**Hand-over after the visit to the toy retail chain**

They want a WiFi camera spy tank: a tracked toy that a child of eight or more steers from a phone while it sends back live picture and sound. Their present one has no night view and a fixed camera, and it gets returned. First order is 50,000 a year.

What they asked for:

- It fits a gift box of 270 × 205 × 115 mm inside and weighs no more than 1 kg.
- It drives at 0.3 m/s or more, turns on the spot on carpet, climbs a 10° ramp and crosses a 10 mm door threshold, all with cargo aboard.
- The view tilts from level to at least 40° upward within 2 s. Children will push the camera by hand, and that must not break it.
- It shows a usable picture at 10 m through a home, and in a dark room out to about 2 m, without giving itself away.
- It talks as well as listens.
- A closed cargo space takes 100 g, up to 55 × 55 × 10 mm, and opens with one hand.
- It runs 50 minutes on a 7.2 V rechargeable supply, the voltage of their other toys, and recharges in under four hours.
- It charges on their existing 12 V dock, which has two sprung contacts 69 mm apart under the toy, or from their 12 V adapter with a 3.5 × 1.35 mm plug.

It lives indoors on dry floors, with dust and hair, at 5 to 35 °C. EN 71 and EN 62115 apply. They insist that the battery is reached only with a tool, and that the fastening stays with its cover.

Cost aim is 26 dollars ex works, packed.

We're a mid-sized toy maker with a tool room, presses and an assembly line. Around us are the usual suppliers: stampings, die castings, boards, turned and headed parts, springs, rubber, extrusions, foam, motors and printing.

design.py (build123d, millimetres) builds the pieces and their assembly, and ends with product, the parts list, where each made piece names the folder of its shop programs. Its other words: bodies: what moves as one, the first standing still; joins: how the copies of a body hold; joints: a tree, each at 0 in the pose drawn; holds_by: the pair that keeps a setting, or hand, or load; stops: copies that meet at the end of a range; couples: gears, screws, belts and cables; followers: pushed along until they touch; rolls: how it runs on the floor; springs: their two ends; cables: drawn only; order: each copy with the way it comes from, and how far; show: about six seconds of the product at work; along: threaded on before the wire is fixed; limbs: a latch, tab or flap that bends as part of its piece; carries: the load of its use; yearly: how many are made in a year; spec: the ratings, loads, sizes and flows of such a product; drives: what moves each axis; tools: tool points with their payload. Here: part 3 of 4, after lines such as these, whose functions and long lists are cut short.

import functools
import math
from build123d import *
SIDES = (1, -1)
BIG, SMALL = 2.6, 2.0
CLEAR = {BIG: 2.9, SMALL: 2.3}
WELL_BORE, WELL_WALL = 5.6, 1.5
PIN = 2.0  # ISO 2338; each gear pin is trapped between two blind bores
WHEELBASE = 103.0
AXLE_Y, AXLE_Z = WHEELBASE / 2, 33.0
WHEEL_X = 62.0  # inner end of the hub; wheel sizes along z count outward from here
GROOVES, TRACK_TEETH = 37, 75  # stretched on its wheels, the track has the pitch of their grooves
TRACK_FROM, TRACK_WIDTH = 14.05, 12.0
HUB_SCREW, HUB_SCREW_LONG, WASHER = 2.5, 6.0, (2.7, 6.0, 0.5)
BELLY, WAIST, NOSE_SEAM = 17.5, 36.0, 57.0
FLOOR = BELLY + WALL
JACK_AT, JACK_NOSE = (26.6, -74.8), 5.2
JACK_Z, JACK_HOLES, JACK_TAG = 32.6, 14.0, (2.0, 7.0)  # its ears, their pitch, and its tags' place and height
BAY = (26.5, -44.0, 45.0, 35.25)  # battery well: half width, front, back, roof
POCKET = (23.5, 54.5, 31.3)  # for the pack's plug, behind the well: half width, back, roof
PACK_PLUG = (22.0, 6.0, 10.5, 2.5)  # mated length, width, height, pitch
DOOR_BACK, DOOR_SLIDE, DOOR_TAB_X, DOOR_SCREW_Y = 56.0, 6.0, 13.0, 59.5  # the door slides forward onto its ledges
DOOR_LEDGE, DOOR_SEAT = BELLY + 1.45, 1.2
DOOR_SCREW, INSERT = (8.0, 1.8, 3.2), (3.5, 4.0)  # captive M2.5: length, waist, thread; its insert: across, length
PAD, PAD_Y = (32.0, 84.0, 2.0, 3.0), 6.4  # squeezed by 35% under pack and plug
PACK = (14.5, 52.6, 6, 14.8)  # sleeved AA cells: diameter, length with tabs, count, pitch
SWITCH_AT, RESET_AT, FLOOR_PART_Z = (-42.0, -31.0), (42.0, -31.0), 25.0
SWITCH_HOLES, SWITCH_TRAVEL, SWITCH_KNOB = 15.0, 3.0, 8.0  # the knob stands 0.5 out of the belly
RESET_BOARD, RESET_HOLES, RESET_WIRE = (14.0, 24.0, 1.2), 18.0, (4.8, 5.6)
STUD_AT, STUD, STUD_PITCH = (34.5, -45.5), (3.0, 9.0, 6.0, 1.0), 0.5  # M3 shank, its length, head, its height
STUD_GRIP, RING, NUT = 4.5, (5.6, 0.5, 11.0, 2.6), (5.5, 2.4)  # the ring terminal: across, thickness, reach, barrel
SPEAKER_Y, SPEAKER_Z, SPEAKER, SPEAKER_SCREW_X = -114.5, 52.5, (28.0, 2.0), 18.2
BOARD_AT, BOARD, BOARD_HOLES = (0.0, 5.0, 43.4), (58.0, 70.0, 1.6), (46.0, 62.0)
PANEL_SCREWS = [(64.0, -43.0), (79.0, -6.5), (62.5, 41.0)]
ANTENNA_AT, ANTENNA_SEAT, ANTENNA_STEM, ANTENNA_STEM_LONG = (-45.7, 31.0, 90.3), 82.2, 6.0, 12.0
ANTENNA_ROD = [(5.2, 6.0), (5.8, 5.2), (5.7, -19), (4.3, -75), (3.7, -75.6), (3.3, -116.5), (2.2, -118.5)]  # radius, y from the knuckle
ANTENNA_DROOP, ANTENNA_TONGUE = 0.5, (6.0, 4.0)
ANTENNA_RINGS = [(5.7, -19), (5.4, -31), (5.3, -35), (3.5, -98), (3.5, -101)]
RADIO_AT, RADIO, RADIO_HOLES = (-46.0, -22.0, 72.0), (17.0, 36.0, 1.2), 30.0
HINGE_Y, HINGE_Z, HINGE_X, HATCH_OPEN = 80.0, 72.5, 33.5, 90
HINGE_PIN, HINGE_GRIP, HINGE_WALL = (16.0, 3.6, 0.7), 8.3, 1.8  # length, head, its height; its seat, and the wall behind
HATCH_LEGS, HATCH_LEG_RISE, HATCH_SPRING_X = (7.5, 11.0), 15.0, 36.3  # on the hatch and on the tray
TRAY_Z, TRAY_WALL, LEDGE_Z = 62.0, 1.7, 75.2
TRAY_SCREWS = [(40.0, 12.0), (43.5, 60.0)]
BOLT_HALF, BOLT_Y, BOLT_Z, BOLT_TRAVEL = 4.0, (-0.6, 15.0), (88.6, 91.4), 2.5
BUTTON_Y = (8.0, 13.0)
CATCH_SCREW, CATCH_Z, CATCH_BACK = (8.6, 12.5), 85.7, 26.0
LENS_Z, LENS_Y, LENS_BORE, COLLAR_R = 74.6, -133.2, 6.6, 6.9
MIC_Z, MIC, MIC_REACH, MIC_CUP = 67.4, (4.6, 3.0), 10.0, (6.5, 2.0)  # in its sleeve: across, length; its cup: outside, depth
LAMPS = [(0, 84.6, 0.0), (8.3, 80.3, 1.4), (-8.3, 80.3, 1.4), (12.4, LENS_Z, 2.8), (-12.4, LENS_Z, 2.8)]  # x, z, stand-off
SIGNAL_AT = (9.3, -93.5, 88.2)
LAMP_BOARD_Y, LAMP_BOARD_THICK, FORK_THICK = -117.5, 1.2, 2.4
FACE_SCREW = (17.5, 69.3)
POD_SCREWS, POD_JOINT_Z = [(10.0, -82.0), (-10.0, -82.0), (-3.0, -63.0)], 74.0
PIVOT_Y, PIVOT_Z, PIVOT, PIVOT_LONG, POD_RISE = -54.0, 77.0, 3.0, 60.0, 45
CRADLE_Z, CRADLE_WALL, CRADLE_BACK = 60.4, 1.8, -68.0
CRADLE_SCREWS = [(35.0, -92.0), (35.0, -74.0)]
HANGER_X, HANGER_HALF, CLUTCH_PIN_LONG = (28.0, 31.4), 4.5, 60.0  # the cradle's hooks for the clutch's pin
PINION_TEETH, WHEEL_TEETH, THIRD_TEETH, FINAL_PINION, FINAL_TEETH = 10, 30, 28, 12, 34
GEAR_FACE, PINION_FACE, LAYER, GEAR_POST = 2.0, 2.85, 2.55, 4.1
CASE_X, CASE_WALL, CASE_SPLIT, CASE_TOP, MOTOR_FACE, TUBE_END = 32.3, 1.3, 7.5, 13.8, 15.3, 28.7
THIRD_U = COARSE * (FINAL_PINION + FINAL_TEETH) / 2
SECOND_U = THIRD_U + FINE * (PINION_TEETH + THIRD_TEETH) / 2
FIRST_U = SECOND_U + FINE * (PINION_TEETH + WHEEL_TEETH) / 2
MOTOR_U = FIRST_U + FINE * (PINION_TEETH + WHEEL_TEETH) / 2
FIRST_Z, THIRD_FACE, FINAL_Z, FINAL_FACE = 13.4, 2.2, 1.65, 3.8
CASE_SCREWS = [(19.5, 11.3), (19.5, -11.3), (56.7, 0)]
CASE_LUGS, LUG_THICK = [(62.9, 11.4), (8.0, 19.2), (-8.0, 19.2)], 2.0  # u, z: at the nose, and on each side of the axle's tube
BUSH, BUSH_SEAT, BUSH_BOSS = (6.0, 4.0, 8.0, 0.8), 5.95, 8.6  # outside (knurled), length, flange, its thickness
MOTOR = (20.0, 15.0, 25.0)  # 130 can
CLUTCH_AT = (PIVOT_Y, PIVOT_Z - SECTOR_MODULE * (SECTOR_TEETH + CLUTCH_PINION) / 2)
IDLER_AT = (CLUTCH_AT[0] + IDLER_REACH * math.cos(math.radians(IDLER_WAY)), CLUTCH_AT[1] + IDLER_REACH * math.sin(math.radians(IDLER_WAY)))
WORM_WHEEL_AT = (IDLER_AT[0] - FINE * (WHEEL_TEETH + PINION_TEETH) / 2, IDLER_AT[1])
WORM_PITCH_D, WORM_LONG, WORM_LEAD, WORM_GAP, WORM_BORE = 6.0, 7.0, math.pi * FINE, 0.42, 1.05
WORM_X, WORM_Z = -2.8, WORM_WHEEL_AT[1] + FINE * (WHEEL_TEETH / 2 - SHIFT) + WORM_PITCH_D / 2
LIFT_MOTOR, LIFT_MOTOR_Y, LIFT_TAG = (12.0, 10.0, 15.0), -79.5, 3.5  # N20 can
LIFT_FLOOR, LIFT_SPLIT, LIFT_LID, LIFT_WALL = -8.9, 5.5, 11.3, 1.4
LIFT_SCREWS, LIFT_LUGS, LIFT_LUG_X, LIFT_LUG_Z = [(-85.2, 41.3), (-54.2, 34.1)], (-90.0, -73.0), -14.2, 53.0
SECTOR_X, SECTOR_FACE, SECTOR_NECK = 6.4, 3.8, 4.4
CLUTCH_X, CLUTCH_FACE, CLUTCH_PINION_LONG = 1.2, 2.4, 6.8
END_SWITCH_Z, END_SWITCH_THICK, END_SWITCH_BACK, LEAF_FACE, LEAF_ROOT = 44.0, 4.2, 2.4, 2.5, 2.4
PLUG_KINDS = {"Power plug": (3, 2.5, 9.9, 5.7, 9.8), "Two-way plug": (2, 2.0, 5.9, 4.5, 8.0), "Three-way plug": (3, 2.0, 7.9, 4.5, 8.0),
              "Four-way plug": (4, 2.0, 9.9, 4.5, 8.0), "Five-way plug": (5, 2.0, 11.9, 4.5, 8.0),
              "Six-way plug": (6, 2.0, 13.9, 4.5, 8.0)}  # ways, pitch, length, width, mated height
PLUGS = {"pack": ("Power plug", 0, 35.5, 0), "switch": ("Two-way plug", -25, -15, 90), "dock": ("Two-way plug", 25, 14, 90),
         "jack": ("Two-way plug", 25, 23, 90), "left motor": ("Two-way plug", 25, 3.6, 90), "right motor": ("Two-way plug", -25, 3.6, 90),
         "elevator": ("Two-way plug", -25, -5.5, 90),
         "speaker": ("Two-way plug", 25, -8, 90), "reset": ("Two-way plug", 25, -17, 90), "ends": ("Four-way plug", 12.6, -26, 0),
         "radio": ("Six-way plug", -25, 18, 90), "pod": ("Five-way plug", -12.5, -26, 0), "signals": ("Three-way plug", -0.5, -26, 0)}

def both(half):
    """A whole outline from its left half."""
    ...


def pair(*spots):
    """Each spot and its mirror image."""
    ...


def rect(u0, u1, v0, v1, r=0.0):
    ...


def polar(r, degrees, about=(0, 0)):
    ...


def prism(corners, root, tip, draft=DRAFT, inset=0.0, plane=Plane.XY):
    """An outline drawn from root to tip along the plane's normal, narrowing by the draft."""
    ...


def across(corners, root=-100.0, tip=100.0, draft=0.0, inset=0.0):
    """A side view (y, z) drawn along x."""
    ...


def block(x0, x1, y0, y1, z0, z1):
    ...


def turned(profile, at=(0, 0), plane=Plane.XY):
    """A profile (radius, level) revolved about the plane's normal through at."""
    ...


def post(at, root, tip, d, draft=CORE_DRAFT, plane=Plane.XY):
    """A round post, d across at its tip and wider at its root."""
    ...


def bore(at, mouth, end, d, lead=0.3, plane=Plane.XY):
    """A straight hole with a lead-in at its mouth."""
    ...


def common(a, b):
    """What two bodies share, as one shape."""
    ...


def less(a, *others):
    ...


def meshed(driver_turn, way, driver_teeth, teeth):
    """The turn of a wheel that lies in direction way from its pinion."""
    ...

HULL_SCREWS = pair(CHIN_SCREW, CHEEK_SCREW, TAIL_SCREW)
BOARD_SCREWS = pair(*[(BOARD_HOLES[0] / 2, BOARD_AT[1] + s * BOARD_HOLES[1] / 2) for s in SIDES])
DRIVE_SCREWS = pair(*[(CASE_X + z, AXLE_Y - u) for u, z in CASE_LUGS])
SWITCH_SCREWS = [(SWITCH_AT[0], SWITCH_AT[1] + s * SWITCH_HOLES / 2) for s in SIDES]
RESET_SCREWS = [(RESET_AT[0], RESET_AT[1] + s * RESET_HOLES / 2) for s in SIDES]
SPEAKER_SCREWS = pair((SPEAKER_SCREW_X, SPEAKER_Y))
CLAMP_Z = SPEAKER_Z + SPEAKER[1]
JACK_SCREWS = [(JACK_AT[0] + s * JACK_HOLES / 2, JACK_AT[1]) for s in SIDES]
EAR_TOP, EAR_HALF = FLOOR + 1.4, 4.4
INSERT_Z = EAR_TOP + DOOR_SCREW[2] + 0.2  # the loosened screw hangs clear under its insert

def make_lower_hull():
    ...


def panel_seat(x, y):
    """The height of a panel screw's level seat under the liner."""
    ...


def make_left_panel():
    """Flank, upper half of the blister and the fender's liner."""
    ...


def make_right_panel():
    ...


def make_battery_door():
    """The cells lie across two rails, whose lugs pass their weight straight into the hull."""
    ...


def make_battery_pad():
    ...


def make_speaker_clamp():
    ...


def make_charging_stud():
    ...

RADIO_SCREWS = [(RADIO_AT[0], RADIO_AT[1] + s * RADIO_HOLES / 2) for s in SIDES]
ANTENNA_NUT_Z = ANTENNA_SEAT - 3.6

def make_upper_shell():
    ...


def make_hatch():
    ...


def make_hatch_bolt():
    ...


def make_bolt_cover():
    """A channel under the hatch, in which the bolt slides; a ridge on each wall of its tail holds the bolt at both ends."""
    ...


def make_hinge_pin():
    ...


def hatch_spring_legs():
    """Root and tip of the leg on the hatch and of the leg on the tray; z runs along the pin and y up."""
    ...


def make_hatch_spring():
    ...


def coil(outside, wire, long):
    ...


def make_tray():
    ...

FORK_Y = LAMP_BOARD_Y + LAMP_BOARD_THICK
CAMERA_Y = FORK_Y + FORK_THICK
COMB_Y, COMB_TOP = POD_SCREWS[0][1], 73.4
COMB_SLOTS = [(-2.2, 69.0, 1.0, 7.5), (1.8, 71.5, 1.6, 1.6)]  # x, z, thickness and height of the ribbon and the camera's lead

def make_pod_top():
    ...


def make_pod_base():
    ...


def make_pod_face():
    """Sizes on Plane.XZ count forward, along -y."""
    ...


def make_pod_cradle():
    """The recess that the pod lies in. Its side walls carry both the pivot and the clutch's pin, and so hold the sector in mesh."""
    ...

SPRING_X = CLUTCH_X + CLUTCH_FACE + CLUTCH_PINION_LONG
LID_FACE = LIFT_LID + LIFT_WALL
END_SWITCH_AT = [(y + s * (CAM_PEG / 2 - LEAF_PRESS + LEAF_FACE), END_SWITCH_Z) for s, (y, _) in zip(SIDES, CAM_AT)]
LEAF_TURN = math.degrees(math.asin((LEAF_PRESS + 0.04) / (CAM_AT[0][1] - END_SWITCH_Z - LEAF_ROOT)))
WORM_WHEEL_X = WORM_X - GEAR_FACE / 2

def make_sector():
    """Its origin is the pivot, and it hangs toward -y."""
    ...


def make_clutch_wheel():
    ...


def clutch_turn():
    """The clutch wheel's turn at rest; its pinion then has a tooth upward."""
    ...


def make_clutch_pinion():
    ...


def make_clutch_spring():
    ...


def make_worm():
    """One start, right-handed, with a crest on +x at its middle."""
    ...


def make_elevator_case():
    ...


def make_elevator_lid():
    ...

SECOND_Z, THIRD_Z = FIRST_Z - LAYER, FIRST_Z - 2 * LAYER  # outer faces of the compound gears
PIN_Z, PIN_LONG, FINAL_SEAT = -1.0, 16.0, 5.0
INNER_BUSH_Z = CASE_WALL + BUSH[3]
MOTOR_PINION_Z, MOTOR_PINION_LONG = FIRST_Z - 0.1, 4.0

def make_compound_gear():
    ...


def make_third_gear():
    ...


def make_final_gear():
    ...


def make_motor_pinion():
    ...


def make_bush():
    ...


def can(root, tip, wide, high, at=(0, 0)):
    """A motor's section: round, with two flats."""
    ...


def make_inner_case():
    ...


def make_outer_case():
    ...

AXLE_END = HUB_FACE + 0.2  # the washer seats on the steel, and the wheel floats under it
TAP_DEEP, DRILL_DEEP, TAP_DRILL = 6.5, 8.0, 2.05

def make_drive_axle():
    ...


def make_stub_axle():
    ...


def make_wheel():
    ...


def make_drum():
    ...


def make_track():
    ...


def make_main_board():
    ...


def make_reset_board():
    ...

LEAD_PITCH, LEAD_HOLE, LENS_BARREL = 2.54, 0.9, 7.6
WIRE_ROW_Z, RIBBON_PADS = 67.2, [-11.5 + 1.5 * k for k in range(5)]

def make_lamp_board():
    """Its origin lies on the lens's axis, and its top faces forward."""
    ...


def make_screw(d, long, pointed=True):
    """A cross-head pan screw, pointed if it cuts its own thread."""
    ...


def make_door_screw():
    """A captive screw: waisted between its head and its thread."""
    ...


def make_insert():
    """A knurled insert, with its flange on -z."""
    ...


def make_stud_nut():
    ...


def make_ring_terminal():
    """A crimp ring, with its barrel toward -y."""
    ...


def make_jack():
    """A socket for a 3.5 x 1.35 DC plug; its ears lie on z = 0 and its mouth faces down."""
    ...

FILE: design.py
def make_washer():
    return coil(WASHER[1], (WASHER[1] - WASHER[0]) / 2, WASHER[2])


def make_pin(d, long):
    with BuildPart() as pin:
        Cylinder(d / 2, long, align=(Align.CENTER, Align.CENTER, Align.MIN))
        chamfer(pin.edges().filter_by(GeomType.CIRCLE), d / 10)
    return pin.part


def motor_can(wide, high, long, shaft, nose, tail, tags):
    """A brushed motor's case, with its front face on z = 0 and its two tags."""
    with BuildPart() as case:
        add([can(-long, 0, wide, high), post((0, 0), 0, nose[1], nose[0], 0), post((0, 0), -long, -long - tail[1], tail[0], 0), *tags])
        add([post((0, 0), -2, 4 - long, high - 2, 0), bore((0, 0), 3, -long - 0.5, shaft + 0.06, 0)], mode=Mode.SUBTRACT)
    return case.part


def motor_rotor(high, long, shaft, reach):
    with BuildPart() as rotor:
        add([post((0, 0), -long - 0.4, reach, shaft, 0), post((0, 0), -2.1, 4.1 - long, high - 2.6, 0)])
    return rotor.part


TAG_X, TAG_Z = 3.0, 3.0


def make_drive_motor():
    tags = [block(x - 1, x + 1, MOTOR[1] / 2 - 0.5, MOTOR[1] / 2 + 1.5, TAG_Z - MOTOR[2] - 0.3, TAG_Z - MOTOR[2]) for x, in pair((TAG_X,))]
    return motor_can(*MOTOR, 2.0, (6.0, 1.6), (10.0, 2.0), tags)


def make_drive_rotor():
    return motor_rotor(*MOTOR[1:], 2.0, 9.5)


def make_elevator_motor():
    tags = [block(-0.7, 0.7, y - 0.15, y + 0.15, -LIFT_MOTOR[2] - 1.2, 0.5 - LIFT_MOTOR[2]) for y, in pair((LIFT_TAG,))]
    return motor_can(*LIFT_MOTOR, 1.0, (4.0, 1.2), (4.0, 1.0), tags)


def make_elevator_rotor():
    return motor_rotor(*LIFT_MOTOR[1:], 1.0, 10.8)


def make_battery():
    d, long, count, pitch = PACK
    with BuildPart() as pack:
        with GridLocations(0, pitch, 1, count):
            Cylinder(d / 2 - 0.02, long, rotation=(0, 90, 0))
        Box(long, pitch * (count - 1), d - 4)
    return pack.part


def make_pack_plug():
    """A keyed wire-to-wire plug in its socket, with the latch on +y."""
    long, wide, high, _ = PACK_PLUG
    with BuildPart() as plug:
        Box(long, wide - 1.2, high)
        add(block(-2, long / 2 - 2, 0, wide / 2 + 0.6, -1.6, 1.6))
    return plug.part


def make_speaker():
    r, thick = SPEAKER[0] / 2, SPEAKER[1]
    with BuildPart() as speaker:
        add(turned([(0, 0.5), (4, 1.3), (r - 1.6, 0.3), (r - 1.6, 0), (r, 0), (r, thick), (r - 3.4, thick), (6.5, thick + 1),
                    (6.5, thick + 2.6), (0, thick + 2.6)]))
        add([block(x - 1, x + 1, 7, 9.5, thick - 0.3, thick + 1.2) for x, in pair((2.0,))])
    return speaker.part


def make_switch_body():
    with BuildPart() as switch:
        add([block(-2.8, 2.8, -9.75, 9.75, 0, 0.5), block(-2.8, 2.8, -5.5, 5.5, 0, 5),
             *(block(-0.7, 0.7, y - 0.2, y + 0.2, 5, 8) for y in (-3, 0, 3))])
        add([block(-1.55, 1.55, -3, 3, -1, 1), block(-2.2, 2.2, -4.6, 4.6, 0.6, 3.2)], mode=Mode.SUBTRACT)
        add([bore((0, s * SWITCH_HOLES / 2), -1, 1, CLEAR[SMALL], 0) for s in SIDES], mode=Mode.SUBTRACT)
    return switch.part


def make_switch_knob():
    with BuildPart() as knob:
        add([block(-1.5, 1.5, -1.5, 1.5, -SWITCH_KNOB, 1), block(-2.15, 2.15, -3, 3, 0.65, 3.15)])
    return knob.part


def make_end_switch():
    """A leaf switch's housing and tags; its leaf stands on the -x side."""
    half = END_SWITCH_THICK / 2
    with BuildPart() as switch:
        add([block(-3.2, END_SWITCH_BACK, -3.2, LEAF_ROOT, -half, half), block(1.2 - LEAF_FACE, 1.2, 2, 7, -half, half)])
        add([block(x - 0.15, x + 0.15, -5, -3, -1, 1) for x in (-2.3, 0.5)])
        add(bore((0, 0), -3, 3, CLEAR[SMALL], 0), mode=Mode.SUBTRACT)
    return switch.part


def make_switch_leaf():
    with BuildPart() as leaf:
        add(block(0, 0.12, 0, 12, -1.5, 1.5))
    return leaf.part


def legs(long):
    return [post((x, 0), 0.2, -long, 0.5, 0) for x, in pair((LEAD_PITCH / 2,))]


def make_lamp(d, high, leg):
    with BuildPart() as lamp:
        add([turned([(0, 0), (d / 2 + 0.4, 0), (d / 2 + 0.4, 1), (d / 2, 1), (d / 2, high, d / 2 - 0.1), (0, high)]), *legs(leg)])
    return lamp.part


def make_microphone():
    with BuildPart() as microphone:
        add([post((0, 0), 0, MIC[1], MIC[0], 0), *legs(MIC_REACH + 2.2)])
    return microphone.part


def make_camera():
    """Its origin lies on the lens's axis at the board's front, and it looks along +z."""
    x, y = FACE_SCREW[0], FACE_SCREW[1] - LENS_Z
    with BuildPart() as camera:
        add(prism(both([(x - 4.5, y + 1.2), (x - 2.5, y - 2.4), (x + 2.6, y - 2.4, 1), (x + 2.6, y + 3.4, 1), (11, 6.5, 2)]), 0, -1, 0))
        add([block(-4.4, 4.4, -4, 4, 0, 2.1), post((0, 0), 2, CAMERA_Y - LENS_Y - 1.7, LENS_BARREL, 0), block(-9, -1, -3, 0.4, -1, -4.4),
             block(1.5, 7.5, -2, 4, -1, -2)])
        add([bore(at, 1, -2, CLEAR[SMALL], 0) for at in pair((x, y))], mode=Mode.SUBTRACT)
    return camera.part


def make_lens():
    r = LENS_BORE / 2 - 0.1
    with BuildPart() as lens:
        add(turned([(0, 0), (r, 0), (r, 1.2), (r - 0.9, 1.2), (1.4, 0.6), (0.7, 0.85), (0, 0.9)]))
    return lens.part


def make_radio():
    wide, long, thick = RADIO
    with BuildPart() as radio:
        add(prism(rect(-wide / 2, wide / 2, -long / 2, long / 2, 1.5), 0, thick, 0))
        add([block(-7.5, 2.5, -10, 8, 0, -2.4), block(3.8, 8.2, -12, -3, 0, -3.4), block(3.8, 8.2, 0, 12, 0, -3.4),
             post((-5.5, 12), 0, -1.8, 2.2, 0)])
        add([bore((0, s * RADIO_HOLES / 2), -1, 2, CLEAR[SMALL], 0) for s in SIDES], mode=Mode.SUBTRACT)
    return radio.part


def make_antenna_base():
    """Its origin is the knuckle's axis."""
    (wide, r), seat = ANTENNA_TONGUE, ANTENNA_SEAT - ANTENNA_AT[2]
    with BuildPart() as base:
        add([post((0, 0), seat, seat + 1.5, 11, 6), across([(-r, seat + 1), (r, seat + 1), (r, r, r - 0.05), (-r, r, r - 0.05)], -wide / 2,
                                                           wide / 2)])
        add([common(post((0, 0), seat, seat - ANTENNA_STEM_LONG, ANTENNA_STEM, 0), block(-4, 2.5, -4, 4, -30, 0)),
             bore((0, 0), -5, 5, 2.0, 0, Plane.YZ)])
        add(bore((0, 0), seat - ANTENNA_STEM_LONG - 1, -2.5, 2.0, 0), mode=Mode.SUBTRACT)
    return base.part


def make_antenna_rod():
    wide, r = ANTENNA_TONGUE
    along = Plane((0, 0, 0), z_dir=(0, 1, 0))
    with BuildPart() as rod:
        add(turned([(0, ANTENNA_ROD[0][1]), *ANTENNA_ROD, (0, ANTENNA_ROD[-1][1])], plane=along))
        add([turned(rect(at - 0.45, at + 1, y - 0.4, y + 0.4), plane=along) for at, y in ANTENNA_RINGS], mode=Mode.SUBTRACT)
        heel = less(block(-7, 7, 0, 8, -8, 0), bore((0, 0), -8, 8, 12.4, 0, Plane.YZ))
        add([block(-wide / 2 - 0.03, wide / 2 + 0.03, -r - 0.3, 8, -8, r + 0.15), heel, bore((0, 0), -5.05, 5.05, 2.04, 0, Plane.YZ)],
            mode=Mode.SUBTRACT)
    return rod.part


def make_antenna_nut():
    with BuildPart() as nut:
        with BuildSketch():
            RegularPolygon(5, 6, major_radius=False, rotation=30)
        extrude(amount=5.2)
        add(turned([(0, 5), (4.7, 5), (4.7, 7, 0.7), (0, 7)]))
        add(bore((0, 0), -1, 8, ANTENNA_STEM, 0), mode=Mode.SUBTRACT)
    return nut.part


def make_plug(kind):
    """A keyed socket with its plug in it."""
    ways, pitch, long, wide, high = PLUG_KINDS[kind]
    with BuildPart() as plug:
        add([block(-long / 2, long / 2, -wide / 2, wide / 2, 0, high - 2),
             block(0.5 - long / 2, long / 2 - 0.5, 0.4 - wide / 2, wide / 2 - 0.6, 1, high)])
        add(block(-0.6, 0.6, -wide / 2 - 1, 0.4 - wide / 2, 2, high), mode=Mode.SUBTRACT)
    return plug.part


# ---------------------------------------------------------------- places

HERE = Location()
FLIP = Rot(180, 0, 0)
IDLER_TURN = 3 * 360 / GROOVES
BOARD_TOP = BOARD_AT[2] + BOARD[2]


def on_case(side, u=0.0, v=0.0, z=0.0):
    return Plane((side * CASE_X, AXLE_Y, AXLE_Z), x_dir=(0, -1, 0), z_dir=(side, 0, 0)).location * Pos(u, v, z)


def on_side(side, y, x=WHEEL_X):
    """On a flank at axle height, with z outward and y up."""
    return Plane((side * x, y, AXLE_Z), x_dir=(0, side, 0), z_dir=(side, 0, 0)).location


def on_hub(side, y):
    return on_side(side, y) * Rot(0, 0, 0 if side * y > 0 else IDLER_TURN)


def along_x(x, at, turn=0.0):
    return Plane.YZ.location * Pos(at[0], at[1], x) * Rot(0, 0, turn)


def forward(x, y, z):
    """With z toward the nose and y up."""
    return Plane.XZ.location * Pos(x, z, -y)


def from_below(at, z):
    return Pos(at[0], at[1], z) * FLIP


def on_liner(x, y):
    return from_below((x, y), panel_seat(x, y))


def on_end_switch(k):
    return along_x(LID_FACE + END_SWITCH_THICK / 2, END_SWITCH_AT[k]) * Rot(0, 180 * k, 0)


def on_leaf(k):
    """The root of a switch's leaf; the lowered pod presses the first."""
    return on_end_switch(k) * Pos(-LEAF_FACE, LEAF_ROOT) * Rot(0, 0, (k - 1) * LEAF_TURN)


def plug_places(kind):
    return [Pos(x, y, BOARD_TOP) * Rot(0, 0, turn) for name, x, y, turn in PLUGS.values() if name == kind]


HUBS = [(s, y) for y in (AXLE_Y, -AXLE_Y) for s in SIDES]  # left drive, right drive, left idler, right idler
ON_LIFT_MOTOR = Plane((WORM_X, LIFT_MOTOR_Y, WORM_Z), x_dir=(1, 0, 0), z_dir=(0, 1, 0)).location
ON_WORM = Plane((WORM_X, WORM_WHEEL_AT[0] - WORM_LONG / 2, WORM_Z), x_dir=(0, 0, -1), z_dir=(0, 1, 0)).location
PACK_AT = (0, (BAY[1] + BAY[2]) / 2, BAY[3] - PACK[0] / 2 + 0.02)
PACK_PLUG_AT = (0, BAY[2] + PACK_PLUG[1] / 2 - 0.2, POCKET[2] - PACK_PLUG[2] / 2)
HINGE_HEAD_X = HINGE_X - HINGE_GRIP + HINGE_PIN[0]  # each pin is pressed to the end of its seat
ON_HATCH_SPRING = along_x(HATCH_SPRING_X, (HINGE_Y, HINGE_Z))

if __name__ == "__main__":
    wheel, drum, track, bush = make_wheel(), make_drum(), make_track(), make_bush()
    inner_case, outer_case, motor, rotor = make_inner_case(), make_outer_case(), make_drive_motor(), make_drive_rotor()
    compound, third, final, pinion = make_compound_gear(), make_third_gear(), make_final_gear(), make_motor_pinion()

    axle, stub, stud, washer = make_drive_axle(), make_stub_axle(), make_charging_stud(), make_washer()
    gear_pin, lift_pin, hinge_pin = make_pin(PIN, PIN_LONG), make_pin(PIN, 20), make_hinge_pin()
    body_screw, hub_screw = make_screw(BIG, 8), make_screw(HUB_SCREW, HUB_SCREW_LONG, False)
    small_screw, long_screw, case_screw = make_screw(SMALL, 6), make_screw(SMALL, 10), make_screw(SMALL, 12)
    infrared, signal, end_switch, leaf = make_lamp(5, 8.6, 4.6), make_lamp(3, 5.2, 4), make_end_switch(), make_switch_leaf()
    ring, nut, plugs = make_ring_terminal(), make_stud_nut(), {kind: make_plug(kind) for kind in PLUG_KINDS}
    assembly = Compound(children=[
        HERE * make_lower_hull(),  # Lower hull-1
        HERE * make_upper_shell(),  # Upper shell-1
        HERE * make_left_panel(),  # Left panel-1
        HERE * make_right_panel(),  # Right panel-1
        *[from_below((x, y), z - WELL_WALL) * body_screw for x, y, z in HULL_SCREWS],  # Hull screw
        *[on_liner(*at) * small_screw for at in pair(*PANEL_SCREWS)],  # Panel screw
        HERE * make_battery_door(),  # Battery door-1
        Pos(0, PAD_Y, FLOOR) * make_battery_pad(),  # Battery pad-1
        from_below((0, DOOR_SCREW_Y), EAR_TOP - DOOR_SEAT) * make_door_screw(),  # Door screw-1
        from_below((0, DOOR_SCREW_Y), INSERT_Z) * make_insert(),  # Door insert-1
        Pos(PACK_AT) * make_battery(),  # Battery-1
        Pos(PACK_PLUG_AT) * make_pack_plug(),  # Pack plug-1
        *[Pos(*at, BELLY) * stud for at in pair(STUD_AT)],  # Charging stud
        *[Pos(*at, BELLY + STUD_GRIP) * ring for at in pair(STUD_AT)],  # Ring terminal
        *[Pos(*at, BELLY + STUD_GRIP + RING[1]) * nut for at in pair(STUD_AT)],  # Stud nut
        Pos(*JACK_AT, JACK_Z) * make_jack(),  # Charging socket-1
        *[Pos(*at, JACK_Z + 0.6) * small_screw for at in JACK_SCREWS],  # Socket screw
        Pos(*SWITCH_AT, FLOOR_PART_Z) * make_switch_body(),  # Power switch-1
        Pos(SWITCH_AT[0], SWITCH_AT[1] - SWITCH_TRAVEL / 2, FLOOR_PART_Z) * make_switch_knob(),  # Switch knob-1
        *[Pos(*at, FLOOR_PART_Z + 0.5) * small_screw for at in SWITCH_SCREWS],  # Switch screw
        from_below(RESET_AT, FLOOR_PART_Z + RESET_BOARD[2]) * make_reset_board(),  # Reset board-1
        *[Pos(*at, FLOOR_PART_Z + RESET_BOARD[2]) * small_screw for at in RESET_SCREWS],  # Reset screw
        Pos(0, SPEAKER_Y, SPEAKER_Z) * make_speaker(),  # Speaker-1
        Pos(0, SPEAKER_Y, CLAMP_Z) * make_speaker_clamp(),  # Speaker clamp-1
        *[Pos(*at, CLAMP_Z + 1.6) * small_screw for at in SPEAKER_SCREWS],  # Speaker screw
        Pos(BOARD_AT) * make_main_board(),  # Main board-1
        *[Pos(*at, BOARD_TOP) * body_screw for at in BOARD_SCREWS],  # Board screw
        *[place * plugs["Power plug"] for place in plug_places("Power plug")],  # Power plug
        *[place * plugs["Two-way plug"] for place in plug_places("Two-way plug")],  # Two-way plug
        *[place * plugs["Three-way plug"] for place in plug_places("Three-way plug")],  # Three-way plug
        *[place * plugs["Four-way plug"] for place in plug_places("Four-way plug")],  # Four-way plug
        *[place * plugs["Five-way plug"] for place in plug_places("Five-way plug")],  # Five-way plug
        *[place * plugs["Six-way plug"] for place in plug_places("Six-way plug")],  # Six-way plug
        *[on_case(s) * inner_case for s in SIDES],  # Inner case
        *[on_case(s) * outer_case for s in SIDES],  # Outer case
        *[on_case(s, *at) * FLIP * case_screw for s in SIDES for at in CASE_SCREWS],  # Case screw
        *[Pos(*at, AXLE_Z + LUG_THICK / 2) * body_screw for at in DRIVE_SCREWS],  # Drive screw
        *[on_case(s, z=z) * FLIP * bush for s in SIDES for z in (INNER_BUSH_Z, TUBE_END + BUSH[3])],  # Bush
        *[on_case(s, u, z=PIN_Z) * gear_pin for s in SIDES for u in (FIRST_U, SECOND_U, THIRD_U)],  # Gear pin
        *[on_side(s, AXLE_Y - MOTOR_U, CASE_X + MOTOR_FACE) * Rot(0, 180, 0) * motor for s in SIDES],  # Drive motor
        *[on_case(s, MOTOR_U, z=MOTOR_FACE) * FLIP * rotor for s in SIDES],  # Drive rotor
        *[on_case(s, MOTOR_U, z=MOTOR_PINION_Z) * FLIP * pinion for s in SIDES],  # Motor pinion
        *[on_case(s, u, z=z) * FLIP * compound for s in SIDES for u, z in ((FIRST_U, FIRST_Z), (SECOND_U, SECOND_Z))],  # Compound gear
        *[on_case(s, THIRD_U, z=THIRD_Z) * FLIP * third for s in SIDES],  # Third gear
        *[on_case(s, z=FINAL_Z) * final for s in SIDES],  # Final gear
        *[on_hub(*hub) * axle for hub in HUBS[:2]],  # Drive axle
        *[on_hub(*hub) * stub for hub in HUBS[2:]],  # Stub axle
        *[on_hub(*hub) * wheel for hub in HUBS],  # Wheel
        *[on_hub(*hub) * drum for hub in HUBS],  # Drum
        *[on_hub(*hub) * Pos(0, 0, AXLE_END) * washer for hub in HUBS],  # Hub washer
        *[on_hub(*hub) * Pos(0, 0, AXLE_END + WASHER[2]) * hub_screw for hub in HUBS],  # Hub screw
        *[on_side(s, 0, WHEEL_X + TRACK_FROM) * track for s in SIDES],  # Track
        HERE * make_pod_cradle(),  # Pod cradle-1
        *[from_below(at, CRADLE_Z) * body_screw for at in pair(*CRADLE_SCREWS)],  # Cradle screw
        HERE * make_elevator_case(),  # Elevator case-1
        HERE * make_elevator_lid(),  # Elevator lid-1
        *[along_x(LID_FACE, at) * case_screw for at in LIFT_SCREWS],  # Lid screw
        *[from_below((LIFT_LUG_X, y), LIFT_LUG_Z - LUG_THICK) * body_screw for y in LIFT_LUGS],  # Elevator screw
        ON_LIFT_MOTOR * make_elevator_motor(),  # Elevator motor-1
        ON_LIFT_MOTOR * make_elevator_rotor(),  # Elevator rotor-1
        ON_WORM * make_worm(),  # Worm-1
        *[along_x(LIFT_FLOOR - 0.3, at) * lift_pin for at in (WORM_WHEEL_AT, IDLER_AT)],  # Elevator pin
        along_x(-CLUTCH_PIN_LONG / 2, CLUTCH_AT) * make_pin(PIN, CLUTCH_PIN_LONG),  # Clutch pin-1
        along_x(WORM_WHEEL_X, WORM_WHEEL_AT, 90) * compound,  # Compound gear-5
        along_x(WORM_WHEEL_X + LAYER, IDLER_AT, meshed(90, 0, PINION_TEETH, WHEEL_TEETH)) * compound,  # Compound gear-6
        along_x(CLUTCH_X, CLUTCH_AT, clutch_turn()) * make_clutch_wheel(),  # Clutch wheel-1
        along_x(CLUTCH_X + CLUTCH_FACE, CLUTCH_AT, clutch_turn()) * make_clutch_pinion(),  # Clutch pinion-1
        along_x(SPRING_X, CLUTCH_AT) * make_clutch_spring(),  # Clutch spring-1
        *[on_end_switch(k) * end_switch for k in range(2)],  # End switch
        *[on_leaf(k) * leaf for k in range(2)],  # Switch leaf
        *[along_x(LID_FACE + END_SWITCH_THICK, at) * long_screw for at in END_SWITCH_AT],  # End switch screw
        along_x(SECTOR_X, (PIVOT_Y, PIVOT_Z)) * make_sector(),  # Sector-1
        along_x(-PIVOT_LONG / 2, (PIVOT_Y, PIVOT_Z)) * make_pin(PIVOT, PIVOT_LONG),  # Pivot pin-1
        HERE * make_pod_top(),  # Pod top-1
        HERE * make_pod_base(),  # Pod base-1
        HERE * make_pod_face(),  # Pod face-1
        *[from_below(at, POD_JOINT_Z - WELL_WALL) * body_screw for at in POD_SCREWS],  # Pod screw
        forward(0, FORK_Y, LENS_Z) * make_lamp_board(),  # Lamp board-1
        *[forward(x, LAMP_BOARD_Y - off, z) * infrared for x, z, off in LAMPS],  # Infrared lamp
        forward(0, LAMP_BOARD_Y - MIC_REACH, MIC_Z) * make_microphone(),  # Microphone-1
        forward(0, CAMERA_Y, LENS_Z) * make_camera(),  # Camera-1
        forward(0, LENS_Y + 1.7, LENS_Z) * make_lens(),  # Lens-1
        *[forward(x, CAMERA_Y + 1, z) * FLIP * long_screw for x, z in pair(FACE_SCREW)],  # Face screw
        *[Pos(x, y, z - 1) * signal for x, y, z in pair(SIGNAL_AT)],  # Signal lamp
        HERE * make_tray(),  # Tray-1
        *[from_below(at, TRAY_Z) * body_screw for at in pair(*TRAY_SCREWS)],  # Tray screw
        HERE * make_hatch(),  # Hatch-1
        *[along_x(s * HINGE_HEAD_X, (HINGE_Y, HINGE_Z)) * Rot(0, 90 - 90 * s, 0) * hinge_pin for s in SIDES],  # Hinge pin
        ON_HATCH_SPRING * make_hatch_spring(),  # Hatch spring-1
        HERE * make_hatch_bolt(),  # Hatch bolt-1
        HERE * make_bolt_cover(),  # Bolt cover-1
        *[from_below(at, CATCH_Z) * small_screw for at in pair(CATCH_SCREW)],  # Cover screw
        Pos(RADIO_AT) * make_radio(),  # Radio-1
        *[from_below(at, RADIO_AT[2]) * small_screw for at in RADIO_SCREWS],  # Radio screw
        Pos(ANTENNA_AT) * make_antenna_base(),  # Antenna base-1
        Pos(ANTENNA_AT) * Rot(ANTENNA_DROOP, 0, 0) * make_antenna_rod(),  # Antenna rod-1
        from_below(ANTENNA_AT, ANTENNA_NUT_Z) * make_antenna_nut(),  # Antenna nut-1
    ])


# ---------------------------------------------------------------- the product

WHITE, BLACK, NATURAL = "white plastic", "#17171a plastic", "#efe9d8 plastic"
UP, DOWN, LEFT, RIGHT, AHEAD, BEHIND = [0, 0, 1], [0, 0, -1], [1, 0, 0], [-1, 0, 0], [0, -1, 0], [0, 1, 0]
NAMES = {1: "left", -1: "right"}


def made(name, material, finish, **more):
    return {name: {"folder": name.lower().replace(" ", "_"), "material": material, "finish": finish, **more}}


def bought(what, *names, **more):
    return {name: {"bought": what, **more} for name in names}


def copies(name, *numbers):
    return [f"{name}-{k}" for k in numbers]


def put(names, way=None, travel=30, **more):
    return {"put": [names] if isinstance(names, str) else names, **({"from": way, "travel": travel} if way else {}), **more}


def hinge(name, at, axis=LEFT, on="frame", **more):
    return {"name": name, "type": "hinge", "on": on, "moves": name, "at": list(at), "axis": axis, **more}


def geared(follows, drive, ratio, *between):
    return {"follows": follows, "drive": drive, "ratio": ratio, "between": list(between)}


def track_drive(k, side):
    """Bodies, joints, couples, joins and steps of one track drive."""
    name, out, inward = NAMES[side], [side, 0, 0], [-side, 0, 0]
    first, second = copies("Compound gear", 2 * k - 1, 2 * k)
    pins, (inner_bush, outer_bush) = copies("Gear pin", 3 * k - 2, 3 * k - 1, 3 * k), copies("Bush", 2 * k - 1, 2 * k)
    at = lambda u, z: tuple(on_case(side, u, z=z).position)
    bodies = {f"{name} drive": [f"{n}-{k}" for n in ("Drive axle", "Final gear", "Wheel", "Drum", "Hub washer", "Hub screw")],
              f"{name} idler": [f"Wheel-{k + 2}", f"Drum-{k + 2}"], f"{name} third gear": [f"Third gear-{k}"],
              f"{name} second gear": [second],
              f"{name} first gear": [first], f"{name} rotor": [f"Drive rotor-{k}", f"Motor pinion-{k}"]}
    joints = [hinge(f"{name} drive", at(0, TUBE_END - 2)), hinge(f"{name} idler", at(WHEELBASE, 42)),
              hinge(f"{name} third gear", at(THIRD_U, THIRD_Z - 2)),
              hinge(f"{name} second gear", at(SECOND_U, SECOND_Z - 2)), hinge(f"{name} first gear", at(FIRST_U, FIRST_Z - 2)),
              hinge(f"{name} rotor", at(MOTOR_U, MOTOR_FACE))]
    couples = [geared(f"{name} third gear", f"{name} drive", -FINAL_TEETH / FINAL_PINION, f"Third gear-{k}", f"Final gear-{k}"),
               geared(f"{name} second gear", f"{name} third gear", -THIRD_TEETH / PINION_TEETH, second, f"Third gear-{k}"),
               geared(f"{name} first gear", f"{name} second gear", -WHEEL_TEETH / PINION_TEETH, first, second),
               geared(f"{name} rotor", f"{name} first gear", -WHEEL_TEETH / PINION_TEETH, f"Motor pinion-{k}", first),
               {"follows": f"{name} idler", "drive": f"{name} drive", "between": [f"Wheel-{k}", f"Wheel-{k + 2}"], "belt": f"Track-{k}"}]
    joins = [[inner_bush, f"Inner case-{k}", "press"]] + [[part, f"Outer case-{k}", "press"] for part in (outer_bush, f"Drive motor-{k}")]
    joins += [[f"Motor pinion-{k}", f"Drive rotor-{k}", "press"], [f"Final gear-{k}", f"Drive axle-{k}", "press"],
              [f"Stub axle-{k}", "Lower hull-1", "press"]]
    steps = [{"group": f"{name} motor", "steps": [put([f"Drive motor-{k}", f"Drive rotor-{k}"]), put(f"Motor pinion-{k}", inward, 10)]},
             {"group": f"{name} gearbox", "steps": [
                 put(f"Inner case-{k}"), put([inner_bush, *pins], out, 20), put(f"Final gear-{k}", out), put(f"Third gear-{k}", out),
                 put(second, out), put(first, out),
                 put(f"Outer case-{k}", out), put(copies("Case screw", 3 * k - 2, 3 * k - 1, 3 * k), inward, 16), put(outer_bush, out, 10),
                 put(f"Drive axle-{k}", out, 40), put(f"@{name} motor", out, 25)]},
             put(f"@{name} gearbox", UP, 70)]
    return {"bodies": bodies, "joints": joints, "couples": couples, "joins": joins, "steps": steps}


DRIVES = [track_drive(k, side) for k, side in enumerate(SIDES, 1)]
PLUG_COPIES = [f"{kind}-{k + 1}" for kind in PLUG_KINDS for k in range(len(plug_places(kind)))]
LAMP_COPIES = copies("Infrared lamp", *range(1, len(LAMPS) + 1))
HUB_THREAD = [{"male": False, "d": HUB_SCREW, "pitch": 0.45, "from": [0, 0, AXLE_END], "to": [0, 0, AXLE_END - TAP_DEEP]}]
DRIVE_MOTOR = "brushed motor, 130 size, knurled shaft, suppressed, 7.2 V 2 W, 8000 rpm at 1.3 mNm, stall 3.5 mNm"
LIFT_MOTOR_NAME = "brushed micro motor, N20 size, suppressed, 7.2 V 0.4 W, 9000 rpm at 0.17 mNm"
ANTENNA = "2.4 GHz rod antenna with friction torque hinge"
CAMERA = "0.3 megapixel USB camera module without infrared filter, 5 V 0.5 W"
SLIDE_SWITCH = "slide switch SS12F15 G8, 50 V 0.5 A"
LEAF_SWITCH = "leaf switch, 12 V 0.5 A"
HATCH_SPRING_TIPS = [list((ON_HATCH_SPRING * Pos(tip)).position) for _, tip in hatch_spring_legs()]


def lead(d, colour, *corners, on_pod=0):
    """A cable along straight runs with rounded corners; its first on_pod corners move with the pod."""
    spots = [Vector(*corner) for corner in corners]
    runs = [b - a for a, b in zip(spots, spots[1:])]
    stations = [(0, spots[0], runs[0])]
    for k, (come, go) in enumerate(zip(runs, runs[1:]), 1):
        room = min(come.length * (0.95 if k == 1 else 0.48), go.length * (0.95 if k == len(runs) - 1 else 0.48))
        reach = min(room, 8 * d * math.tan(math.radians(come.get_angle(go)) / 2) + 1)
        stations += [(k, spots[k] - come.normalized() * reach, come), (k, spots[k] + go.normalized() * reach, go)]
    stations.append((len(runs), spots[-1], runs[-1]))
    return {"d": d, "finish": f"{colour} plastic",
            "through": [["pod" if k < on_pod else "frame", [round(v, 2) for v in at], [round(v, 3) for v in way.normalized()]]
                        for k, at, way in stations]}


def into(plug, way=None, above=5.0):
    """The last two corners of a lead: over a way of a plug, or over its middle, and down into it."""
    kind, x, y, turn = PLUGS[plug]
    ways, pitch, _, _, high = PLUG_KINDS[kind]
    x, y = polar(0 if way is None else (way - (ways - 1) / 2) * pitch, turn, (x, y))
    return (x, y, BOARD_TOP + high + above), (x, y, BOARD_TOP + high)


def pack_leads(k):
    """Core k of the pack's lead and of the supply lead: plus, thermistor, minus."""
    colour, s, end, y = ("red", "white", "black")[k], k - 1, PACK_PLUG[0] / 2, PACK_PLUG_AT[1]
    z, rise = PACK_PLUG_AT[2] + s * PACK_PLUG[3], end + 5.6 - 1.4 * s
    cell_y = PACK_AT[1] + PACK[3] * (PACK[2] - 1) / 2 + math.sqrt(PACK[0] ** 2 / 4 - (z - PACK_AT[2]) ** 2)
    over, socket = into("pack", k, 5.2)
    return [lead(1.1, colour, (-end - 4, cell_y, z), (-end - 4, y, z), (-end, y, z)),
            lead(1.1, colour, (end, y, z), (rise, y, z), (rise, y + 2, 40 - 1.4 * s), (over[0], y + 2 * s, 47), (over[0], y - 2, over[2]),
                 over, socket)]


def charging_leads(k, s):
    """One core each for the studs and the charging socket; core k is 0 (minus) or 1 (plus), and lies on side s."""
    def to_board(n, plug):
        x, (over, socket) = 31.4 + 1.2 * n, into(plug, k, 4.4)
        return (x, -20, 41), (x, -12, 51), (x, over[1] - 6, 51), (x, over[1], over[2]), over, socket

    x, y, z = s * STUD_AT[0], STUD_AT[1] - RING[2], BELLY + STUD_GRIP + RING[3] / 2 - 0.1
    from_stud = [(x, y - 4, z), (32.6, y - 4, 41)] if k else [(x, y - 6.5, z + 1.5), (31.4, y - 6.5, 26), (31.4, y - 6.5, 41)]
    tag = (JACK_AT[0] + s * JACK_TAG[0], JACK_AT[1])
    from_socket = [(*tag, JACK_Z + JACK_TAG[1]), (*tag, 44), (33.8 + 1.2 * k, -66 - 2 * k, 44), (33.8 + 1.2 * k, -56, 41)]
    colour = CORES[1 - k]
    return [lead(1.0, colour, (x, y, z), *from_stud, *to_board(k, "dock")), lead(1.0, colour, *from_socket, *to_board(2 + k, "jack"))]


def motor_leads(k, s):
    """One core each for the elevator's motor and the two track motors."""
    y, z = LIFT_MOTOR_Y - LIFT_MOTOR[2] - 0.7, WORM_Z + s * LIFT_TAG
    along_case = [(-22 + s, y, z), (-22 + s, -66, 44), (-22 + s, -44, 44), (-21 + s, -34, 50), (-20 + s, -20, 56.6), (-17 + s, -5.5 + s, 56.6)]
    leads = [lead(1.0, CORES[k], (WORM_X - 0.7, y, z), *along_case, *into("elevator", k, 4))]
    motor_y, tag_x = AXLE_Y - MOTOR_U, CASE_X + MOTOR_FACE + MOTOR[2] - TAG_Z
    tag_y, y = motor_y + s * TAG_X, motor_y + 2.4 + 0.6 * s
    over_can = [(tag_x, tag_y, 41.3), (66, tag_y, 41.3), (61, y, 41.5), (56, y, 42.3), (46, y, 47), (36, motor_y + s, 57)]
    for side in SIDES:
        leads.append(lead(1.0, CORES[k], *((side * x, y, z) for x, y, z in over_can), *into(f"{NAMES[side]} motor", k, 4.4)))
    return leads


def signal_leads(k, s):
    """One core each for speaker, reset button, power switch and end switches."""
    colour, reset = CORES[k], (RESET_AT[0] + s * RESET_WIRE[0], RESET_AT[1] - RESET_WIRE[1])
    under_cradle = [(2 * s + 2.5, SPEAKER_Y + 9.2 - s * 0.6, 58.2), (28 + s / 2, -102 - s / 2, 58.2), (34 + s / 2, -64, 56),
                    (34 + s / 2, -8 + s, 58.4)]
    switch = (SWITCH_AT[0], SWITCH_AT[1] + 3 * k)
    leads = [lead(0.8, colour, (2 * s, SPEAKER_Y + 8.2, CLAMP_Z + 1.2), *under_cradle, *into("speaker", k, 4.4)),
             lead(0.8, colour, (*reset, FLOOR_PART_Z + RESET_BOARD[2]), (*reset, 45), (38, -17 + s, 55.8), *into("reset", k, 3.2)),
             lead(0.8, colour, (*switch, FLOOR_PART_Z + 8), (*switch, 48), (-34, -15 + s, 56.4), *into("switch", k, 3.4))]
    for n, side in enumerate(SIDES):
        x, y, z = LID_FACE + END_SWITCH_THICK / 2 + 1, END_SWITCH_AT[n][0] + side * (1.4 * s - 0.9), END_SWITCH_Z - 4.3
        out = 22.5 + 2 * n + s / 2
        over, socket = into("ends", 2 * n + k, 3.4)
        loop = [(out, y + 1, 61.5 - 6 * n), (out, -34, 60.5), (out - 4, -12, 60.5), (out - 4, 14 - 2 * n - k, 60.5),
                (over[0], 14 - 2 * n - k, over[2])]
        leads.append(lead(0.7, colour, (x, y, z), (out, y, z), *loop, over, socket))
    return leads


def lamp_leads():
    """The signal lamps' own lead, which comes with the pod's roof: an anode, the linked cathodes, an anode."""
    x, y, z = SIGNAL_AT[0], SIGNAL_AT[1], SIGNAL_AT[2] - 5
    leads = [lead(0.7, "black", (x - LEAD_PITCH / 2, y, z + 0.6), (LEAD_PITCH / 2 - x, y, z + 0.6), on_pod=2)]
    for k, (colour, leg) in enumerate((("yellow", -x - LEAD_PITCH / 2), ("black", LEAD_PITCH / 2 - x), ("green", x + LEAD_PITCH / 2))):
        s, (over, socket) = k - 1, into("signals", k, 4.4)
        in_pod = [(leg, y, z), (leg, y, 80), (s, -88, 80), (s, -73 + s, 80), (s - 13, -66 + s / 2, 81), (s - 13, -47, 81), (s - 13, -47, 64)]
        loop = [(s - 13, -44, 52), (s - 13, -35, 52), (s - 13, -29, 62.5), (s - 13, 0, 60.5), (s - 13, 10 - s, 60.5 - k),
                (over[0], 10 - s, 60.5 - k), (over[0], 0, 60.5 - k), (over[0], -12, over[2])]
        leads.append(lead(0.7, colour, *in_pod, *loop, over, socket, on_pod=len(in_pod)))
    return leads


# Rails: 7.2 V from the NiMH pack through a 2.5 A resettable fuse, a MOSFET against a reversed pack, and a 4 A MOSFET that the
#   slide switch gates: off, it cuts all drives. The pack's keyed plug lies under the door. Supply leads are 24 AWG.
#   5 V 1 A from a step-down converter for radio, camera, lamps, amplifier and the bridges' logic. The controller shuts it
#   down, and with it the bridges, while the pack charges and when it falls under 6 V.
#   3.3 V 0.05 A from a linear regulator for the controller, fed by the switched pack or by the charging inlet.
# Charging, with the switch on or off: a 12 V adapter in the socket, or the dock on the studs, each behind a diode. The board holds
#   the current at 0.5 A, and the controller ends it on the pack's thermistor, on its falling voltage, or after 3.5 hours.
#   Plus is the left stud and the socket's centre pin: red cores, on way 2 of their plugs.
# Track motors (0.7 A stalled) and elevator motor (0.2 A): one DRV8837 bridge each (1.8 A), a two-core lead and a 2 A plug.
#   Each track motor has a shunt, by which the controller stops a stall after 2 s, and a resettable fuse that trips at 0.6 A.
# End switches and reset button: inputs of the controller, two cores each. Speaker: the amplifier, two cores.
# Infrared lamps (a MOSFET) and microphone (the radio's input): a ribbon to the lamp board. Signal lamps: controller outputs, three cores;
#   the controller keeps them dark in night view.
# Camera: a USB lead to the radio. Radio: a ribbon to the main board (supply, serial line, sound), a coaxial lead to the antenna.
# The leads between shell and hull have loops, so that the shell lifts 50 mm before they are unplugged.
CORES = ("red", "black")
RIBBON_X = sum(RIBBON_PADS) / len(RIBBON_PADS)
IN_COMB = [[(x, COMB_Y + run, z) for run in (-8, 8)] for x, z, *_ in COMB_SLOTS]
SOCKET_X, SOCKET_Z, COAX_X = RADIO_AT[0] + 6, RADIO_AT[2] - 3.4, RADIO_AT[0] - 5.5
CABLES = [
    *(cable for k in range(3) for cable in pack_leads(k)), *lamp_leads(),
    *(cable for leads in (charging_leads, motor_leads, signal_leads) for k, s in enumerate((-1, 1)) for cable in leads(k, s)),
    # The lamp board's ribbon and the camera's lead leave the pod by the notch behind its pivot, and hang in a slack loop
    lead(1.0, "grey", (RIBBON_X, FORK_Y, WIRE_ROW_Z), (RIBBON_X, -104, WIRE_ROW_Z), *IN_COMB[0], (-13, -68, 68), (-13, -50.5, 68),
         (-13, -50.5, 63), (-15, -47, 45), (-16, -35, 45), (-16.5, -32, 60.5), (-16.5, 16, 60.5), (-6, 16, 58), (-11.5, -8, 57.4),
         *into("pod", above=4.4), on_pod=7),
    lead(1.6, "black", (-5, CAMERA_Y + 4.4, LENS_Z - 1.3), (-5, -102, LENS_Z - 1.3), *IN_COMB[1], (-18.6, -68, 73), (-18.6, -50.5, 73),
         (-18.6, -50.5, 63), (-20, -46, 50), (-38, -44, 50), (SOCKET_X, RADIO_AT[1] - 12, 61), (SOCKET_X, RADIO_AT[1] - 7.5, SOCKET_Z),
         on_pod=7),
    # The radio's ribbon and its coaxial lead
    lead(1.0, "grey", (SOCKET_X, RADIO_AT[1] + 6, SOCKET_Z), (SOCKET_X, RADIO_AT[1] + 6, 59), (-50, -6, 56), (-50, 40, 56), (-35, 40, 57),
         (-35, 18, 58.4), *into("radio", above=5.4)),
    lead(1.1, "black", (*ANTENNA_AT[:2], ANTENNA_SEAT - ANTENNA_STEM_LONG + 1), (*ANTENNA_AT[:2], 64), (COAX_X, 14, 66),
         (COAX_X, 0, RADIO_AT[2] - 1),
         (COAX_X, RADIO_AT[1] + 13.1, RADIO_AT[2] - 1)),
]

product = {
    "name": "WiFi camera spy",
    "yearly": 50000,
    "pieces": {
        **made("Lower hull", "ABS", WHITE), **made("Upper shell", "ABS", WHITE), **made("Left panel", "ABS", WHITE),
        **made("Right panel", "ABS", WHITE),
        **made("Battery door", "ABS", WHITE), **made("Battery pad", "foam", "black foam"), **made("Speaker clamp", "ABS", WHITE),
        **made("Charging stud", "brass C260", "nickel",
               threads=[{"male": True, "d": STUD[0], "pitch": STUD_PITCH, "from": [0, 0, STUD[1]], "to": [0, 0, STUD_GRIP]}]),
        **made("Tray", "ABS", WHITE), **made("Hatch", "ABS", WHITE), **made("Hatch bolt", "acetal (POM)", WHITE),
        **made("Bolt cover", "ABS", WHITE), **made("Hinge pin", "cold-heading steel C10C", "zinc steel"),
        **made("Hatch spring", "stainless spring steel 301", "stainless steel", flexible=True),
        **made("Pod top", "ABS", WHITE), **made("Pod base", "ABS", WHITE), **made("Pod face", "ABS", WHITE),
        **made("Pod cradle", "ABS", WHITE),
        **made("Elevator case", "ABS", BLACK), **made("Elevator lid", "ABS", BLACK), **made("Worm", "brass C360", "brass"),
        **made("Sector", "acetal (POM)", NATURAL), **made("Clutch wheel", "acetal (POM)", NATURAL), **made("Clutch pinion", "PA6", NATURAL),
        **made("Clutch spring", "stainless steel 304", "stainless steel"),
        **made("Inner case", "ABS", BLACK), **made("Outer case", "ABS", BLACK), **made("Bush", "brass C260", "brass"),
        **made("Motor pinion", "acetal (POM)", NATURAL), **made("Compound gear", "PA6", NATURAL),
        **made("Third gear", "acetal (POM)", NATURAL),
        **made("Final gear", "PA6", NATURAL),
        **made("Drive axle", "cold-heading steel C10C", "zinc steel", threads=HUB_THREAD),
        **made("Stub axle", "cold-heading steel C10C", "zinc steel", threads=HUB_THREAD),
        **made("Wheel", "ABS", BLACK), **made("Drum", "ABS", BLACK), **made("Track", "TPE", "black rubber"),
        **made("Main board", "FR4", "green plastic"), **made("Lamp board", "FR4", "green plastic"),
        **made("Reset board", "FR4", "green plastic"),
        **bought("TAPPING 2.6x8", "Hull screw", "Drive screw", "Cradle screw", "Elevator screw", "Pod screw", "Tray screw", "Board screw"),
        **bought("TAPPING 2x6", "Panel screw", "Switch screw", "Reset screw", "Speaker screw", "Cover screw", "Radio screw",
                 "Socket screw"),
        **bought("captive pan-head screw M2.5 x 8, waisted", "Door screw", material="steel", finish="zinc steel", grams=0.45, threads=[{
            "male": True, "d": HUB_SCREW, "pitch": 0.45, "from": [0, 0, DOOR_SCREW[2] - DOOR_SCREW[0]], "to": [0, 0, -DOOR_SCREW[0]]}]),
        **bought("flanged insert M2.5 x 4, knurled, flange 5", "Door insert", material="brass", finish="brass", grams=0.2, threads=[{
            "male": False, "d": HUB_SCREW, "pitch": 0.45, "from": [0, 0, 0], "to": [0, 0, -INSERT[1]]}]),
        **bought("ISO4032 M3", "Stud nut"),
        **bought("crimp ring terminal, M3, 0.5 mm2", "Ring terminal", material="brass", finish="tin", grams=0.3),
        **bought("DC socket, 3.5 x 1.35, with ears, 12 V 1 A", "Charging socket", finish=BLACK, grams=1.2),
        **bought("TAPPING 2x10", "End switch screw", "Face screw"), **bought("TAPPING 2x12", "Case screw", "Lid screw"),
        # The hub screws are bought with a nylon locking patch
        **bought("ISO7045 M2.5x6", "Hub screw"), **bought("ISO7089 M2.5", "Hub washer"), **bought("ISO7040 M6", "Antenna nut"),
        **bought("ISO2338 2x16", "Gear pin"), **bought("ISO2338 2x20", "Elevator pin"),
        **bought("ground steel shaft 2 x 60", "Clutch pin", material="hardened shaft steel", finish="steel", grams=1.5),
        **bought("ground steel shaft 3 x 60", "Pivot pin", material="hardened shaft steel", finish="steel", grams=3.3),
        **bought(DRIVE_MOTOR, "Drive motor", finish="zinc steel", grams=12), **bought(DRIVE_MOTOR, "Drive rotor", finish="copper", grams=6),
        **bought(LIFT_MOTOR_NAME, "Elevator motor", finish="zinc steel", grams=3.5),
        **bought(LIFT_MOTOR_NAME, "Elevator rotor", finish="copper", grams=1.5),
        **bought("NiMH battery pack, 6 AA cells, 7.2 V 1300 mAh, with thermistor, 70 C thermostat and keyed lead", "Battery",
                 finish="#2a7d46 plastic", grams=160),
        **bought("JST SM connector, 3 ways, keyed, 3 A", "Pack plug", finish=BLACK, grams=1.6),
        **bought(SLIDE_SWITCH, "Power switch", finish="zinc steel", grams=1.2),
        **bought(SLIDE_SWITCH, "Switch knob", finish=BLACK, grams=0.2),
        **bought(LEAF_SWITCH, "End switch", finish=BLACK, grams=0.4),
        **bought(LEAF_SWITCH, "Switch leaf", finish="brass", material="phosphor bronze", grams=0.04, flexible=True),
        **bought("speaker, 28 mm, 8 ohm 1.5 W", "Speaker", finish="zinc steel", grams=6),
        **bought(CAMERA, "Camera", finish=BLACK, grams=4), **bought(CAMERA, "Lens", finish="#050507 plastic", grams=0.2),
        **bought("infrared LED, 5 mm, 940 nm, 1.2 V 20 mA 0.02 W", "Infrared lamp", finish="#45423e plastic", grams=0.3),
        **bought("signal LED, 3 mm, 2 V 10 mA 0.02 W", "Signal lamp", finish="#3d4a3d plastic", grams=0.15),
        **bought("electret microphone, 4 mm, in rubber sleeve", "Microphone", finish=BLACK, grams=0.3),
        **bought("WiFi video module, 802.11 b/g/n, 5 V 1.2 W", "Radio", finish="#1d5c9c plastic", grams=7),
        **bought(ANTENNA, "Antenna rod", finish="#202022 plastic", grams=9),
        **bought(ANTENNA, "Antenna base", finish="#202022 plastic", grams=3, threads=[{
            "male": True, "d": ANTENNA_STEM, "pitch": 1, "from": [0, 0, ANTENNA_SEAT - ANTENNA_AT[2] - 2],
            "to": [0, 0, ANTENNA_SEAT - ANTENNA_AT[2] - ANTENNA_STEM_LONG]}]),
        **bought("JST XH connector, 3 ways, 3 A", "Power plug", finish=NATURAL, grams=0.7),
        **bought("JST PH connector, 2 ways, 2 A", "Two-way plug", finish=NATURAL, grams=0.25),
        **bought("JST PH connector, 3 ways, 2 A", "Three-way plug", finish=NATURAL, grams=0.35),
        **bought("JST PH connector, 4 ways, 2 A", "Four-way plug", finish=NATURAL, grams=0.45),
        **bought("JST PH connector, 5 ways, 2 A", "Five-way plug", finish=NATURAL, grams=0.55),
        **bought("JST PH connector, 6 ways, 2 A", "Six-way plug", finish=NATURAL, grams=0.65),
    },

    "bodies": {
        "frame": ["Lower hull-1"], **DRIVES[0]["bodies"], **DRIVES[1]["bodies"],
        "pod": ["Pod base-1", "Pod top-1", "Pod face-1", "Sector-1", "Lamp board-1", "Microphone-1", "Camera-1", "Lens-1", *LAMP_COPIES,
                *copies("Pod screw", 1, 2, 3), *copies("Face screw", 1, 2), *copies("Signal lamp", 1, 2)],
        # Wheel and pinion turn as one until the clutch slips
        "clutch": ["Clutch wheel-1", "Clutch pinion-1"], "elevator gear": ["Compound gear-6"], "worm wheel": ["Compound gear-5"],
        "elevator rotor": ["Elevator rotor-1", "Worm-1"], "down switch": ["Switch leaf-1"], "up switch": ["Switch leaf-2"],
        "hatch": ["Hatch-1", "Bolt cover-1", *copies("Cover screw", 1, 2)], "bolt": ["Hatch bolt-1"], "antenna": ["Antenna rod-1"],
        "power": ["Switch knob-1"],
    },
    # Every pressed axle, pin, stud, bush, insert and shaft is knurled; the sector is pressed between crush ribs. Glue is solvent cement
    # on the drums, retaining compound in the worm, hot melt on the signal lamps and the pad's own backing.
    "joins": [
        *DRIVES[0]["joins"], *DRIVES[1]["joins"], *([f"Drum-{k}", f"Wheel-{k}", "glue"] for k in range(1, 5)),
        ["Worm-1", "Elevator rotor-1", "glue"], ["Sector-1", "Pod base-1", "press"], ["Battery pad-1", "Battery door-1", "glue"],
        ["Door insert-1", "Lower hull-1", "press"],
        *([f"{part}-{k}", f"{host}-1", "press"] for part, host in (("Hinge pin", "Tray"), ("Charging stud", "Lower hull")) for k in (1, 2)),
        *([lamp, "Pod top-1", "glue"] for lamp in copies("Signal lamp", 1, 2)),
        *([part, "Lamp board-1", "solder"] for part in [*LAMP_COPIES, "Microphone-1"]),
        *([plug, "Main board-1", "solder"] for plug in PLUG_COPIES),
    ],
    "joints": [
        *DRIVES[0]["joints"], *DRIVES[1]["joints"],
        hinge("pod", (0, PIVOT_Y, PIVOT_Z), RIGHT, range=[0, POD_RISE]),
        hinge("clutch", (CLUTCH_X + 3, *CLUTCH_AT), RIGHT), hinge("elevator gear", (WORM_X + LAYER, *IDLER_AT), RIGHT),
        hinge("worm wheel", (WORM_X, *WORM_WHEEL_AT), RIGHT), hinge("elevator rotor", (WORM_X, LIFT_MOTOR_Y, WORM_Z), BEHIND),
        hinge("down switch", on_leaf(0).position, RIGHT, range=[-LEAF_TURN, 1], flexes="Switch leaf-1"),
        hinge("up switch", on_leaf(1).position, LEFT, range=[0, LEAF_TURN + 1], flexes="Switch leaf-2"),
        hinge("hatch", (0, HINGE_Y, HINGE_Z), RIGHT, range=[0, HATCH_OPEN], after={"bolt": BOLT_TRAVEL}),
        {"name": "bolt", "type": "slide", "on": "hatch", "moves": "bolt", "at": [0, BUTTON_Y[0], BOLT_Z[1]], "axis": BEHIND,
         "range": [0, BOLT_TRAVEL], "holds_by": ["Hatch bolt-1", "Bolt cover-1"]},
        hinge("antenna", ANTENNA_AT, RIGHT, range=[0, 90], holds_by=["Antenna base-1", "Antenna rod-1"]),
        {"name": "power", "type": "slide", "on": "frame", "moves": "power", "at": [*SWITCH_AT, FLOOR_PART_Z], "axis": BEHIND,
         "range": [0, SWITCH_TRAVEL],
         "holds_by": ["Power switch-1", "Switch knob-1"]},
    ],
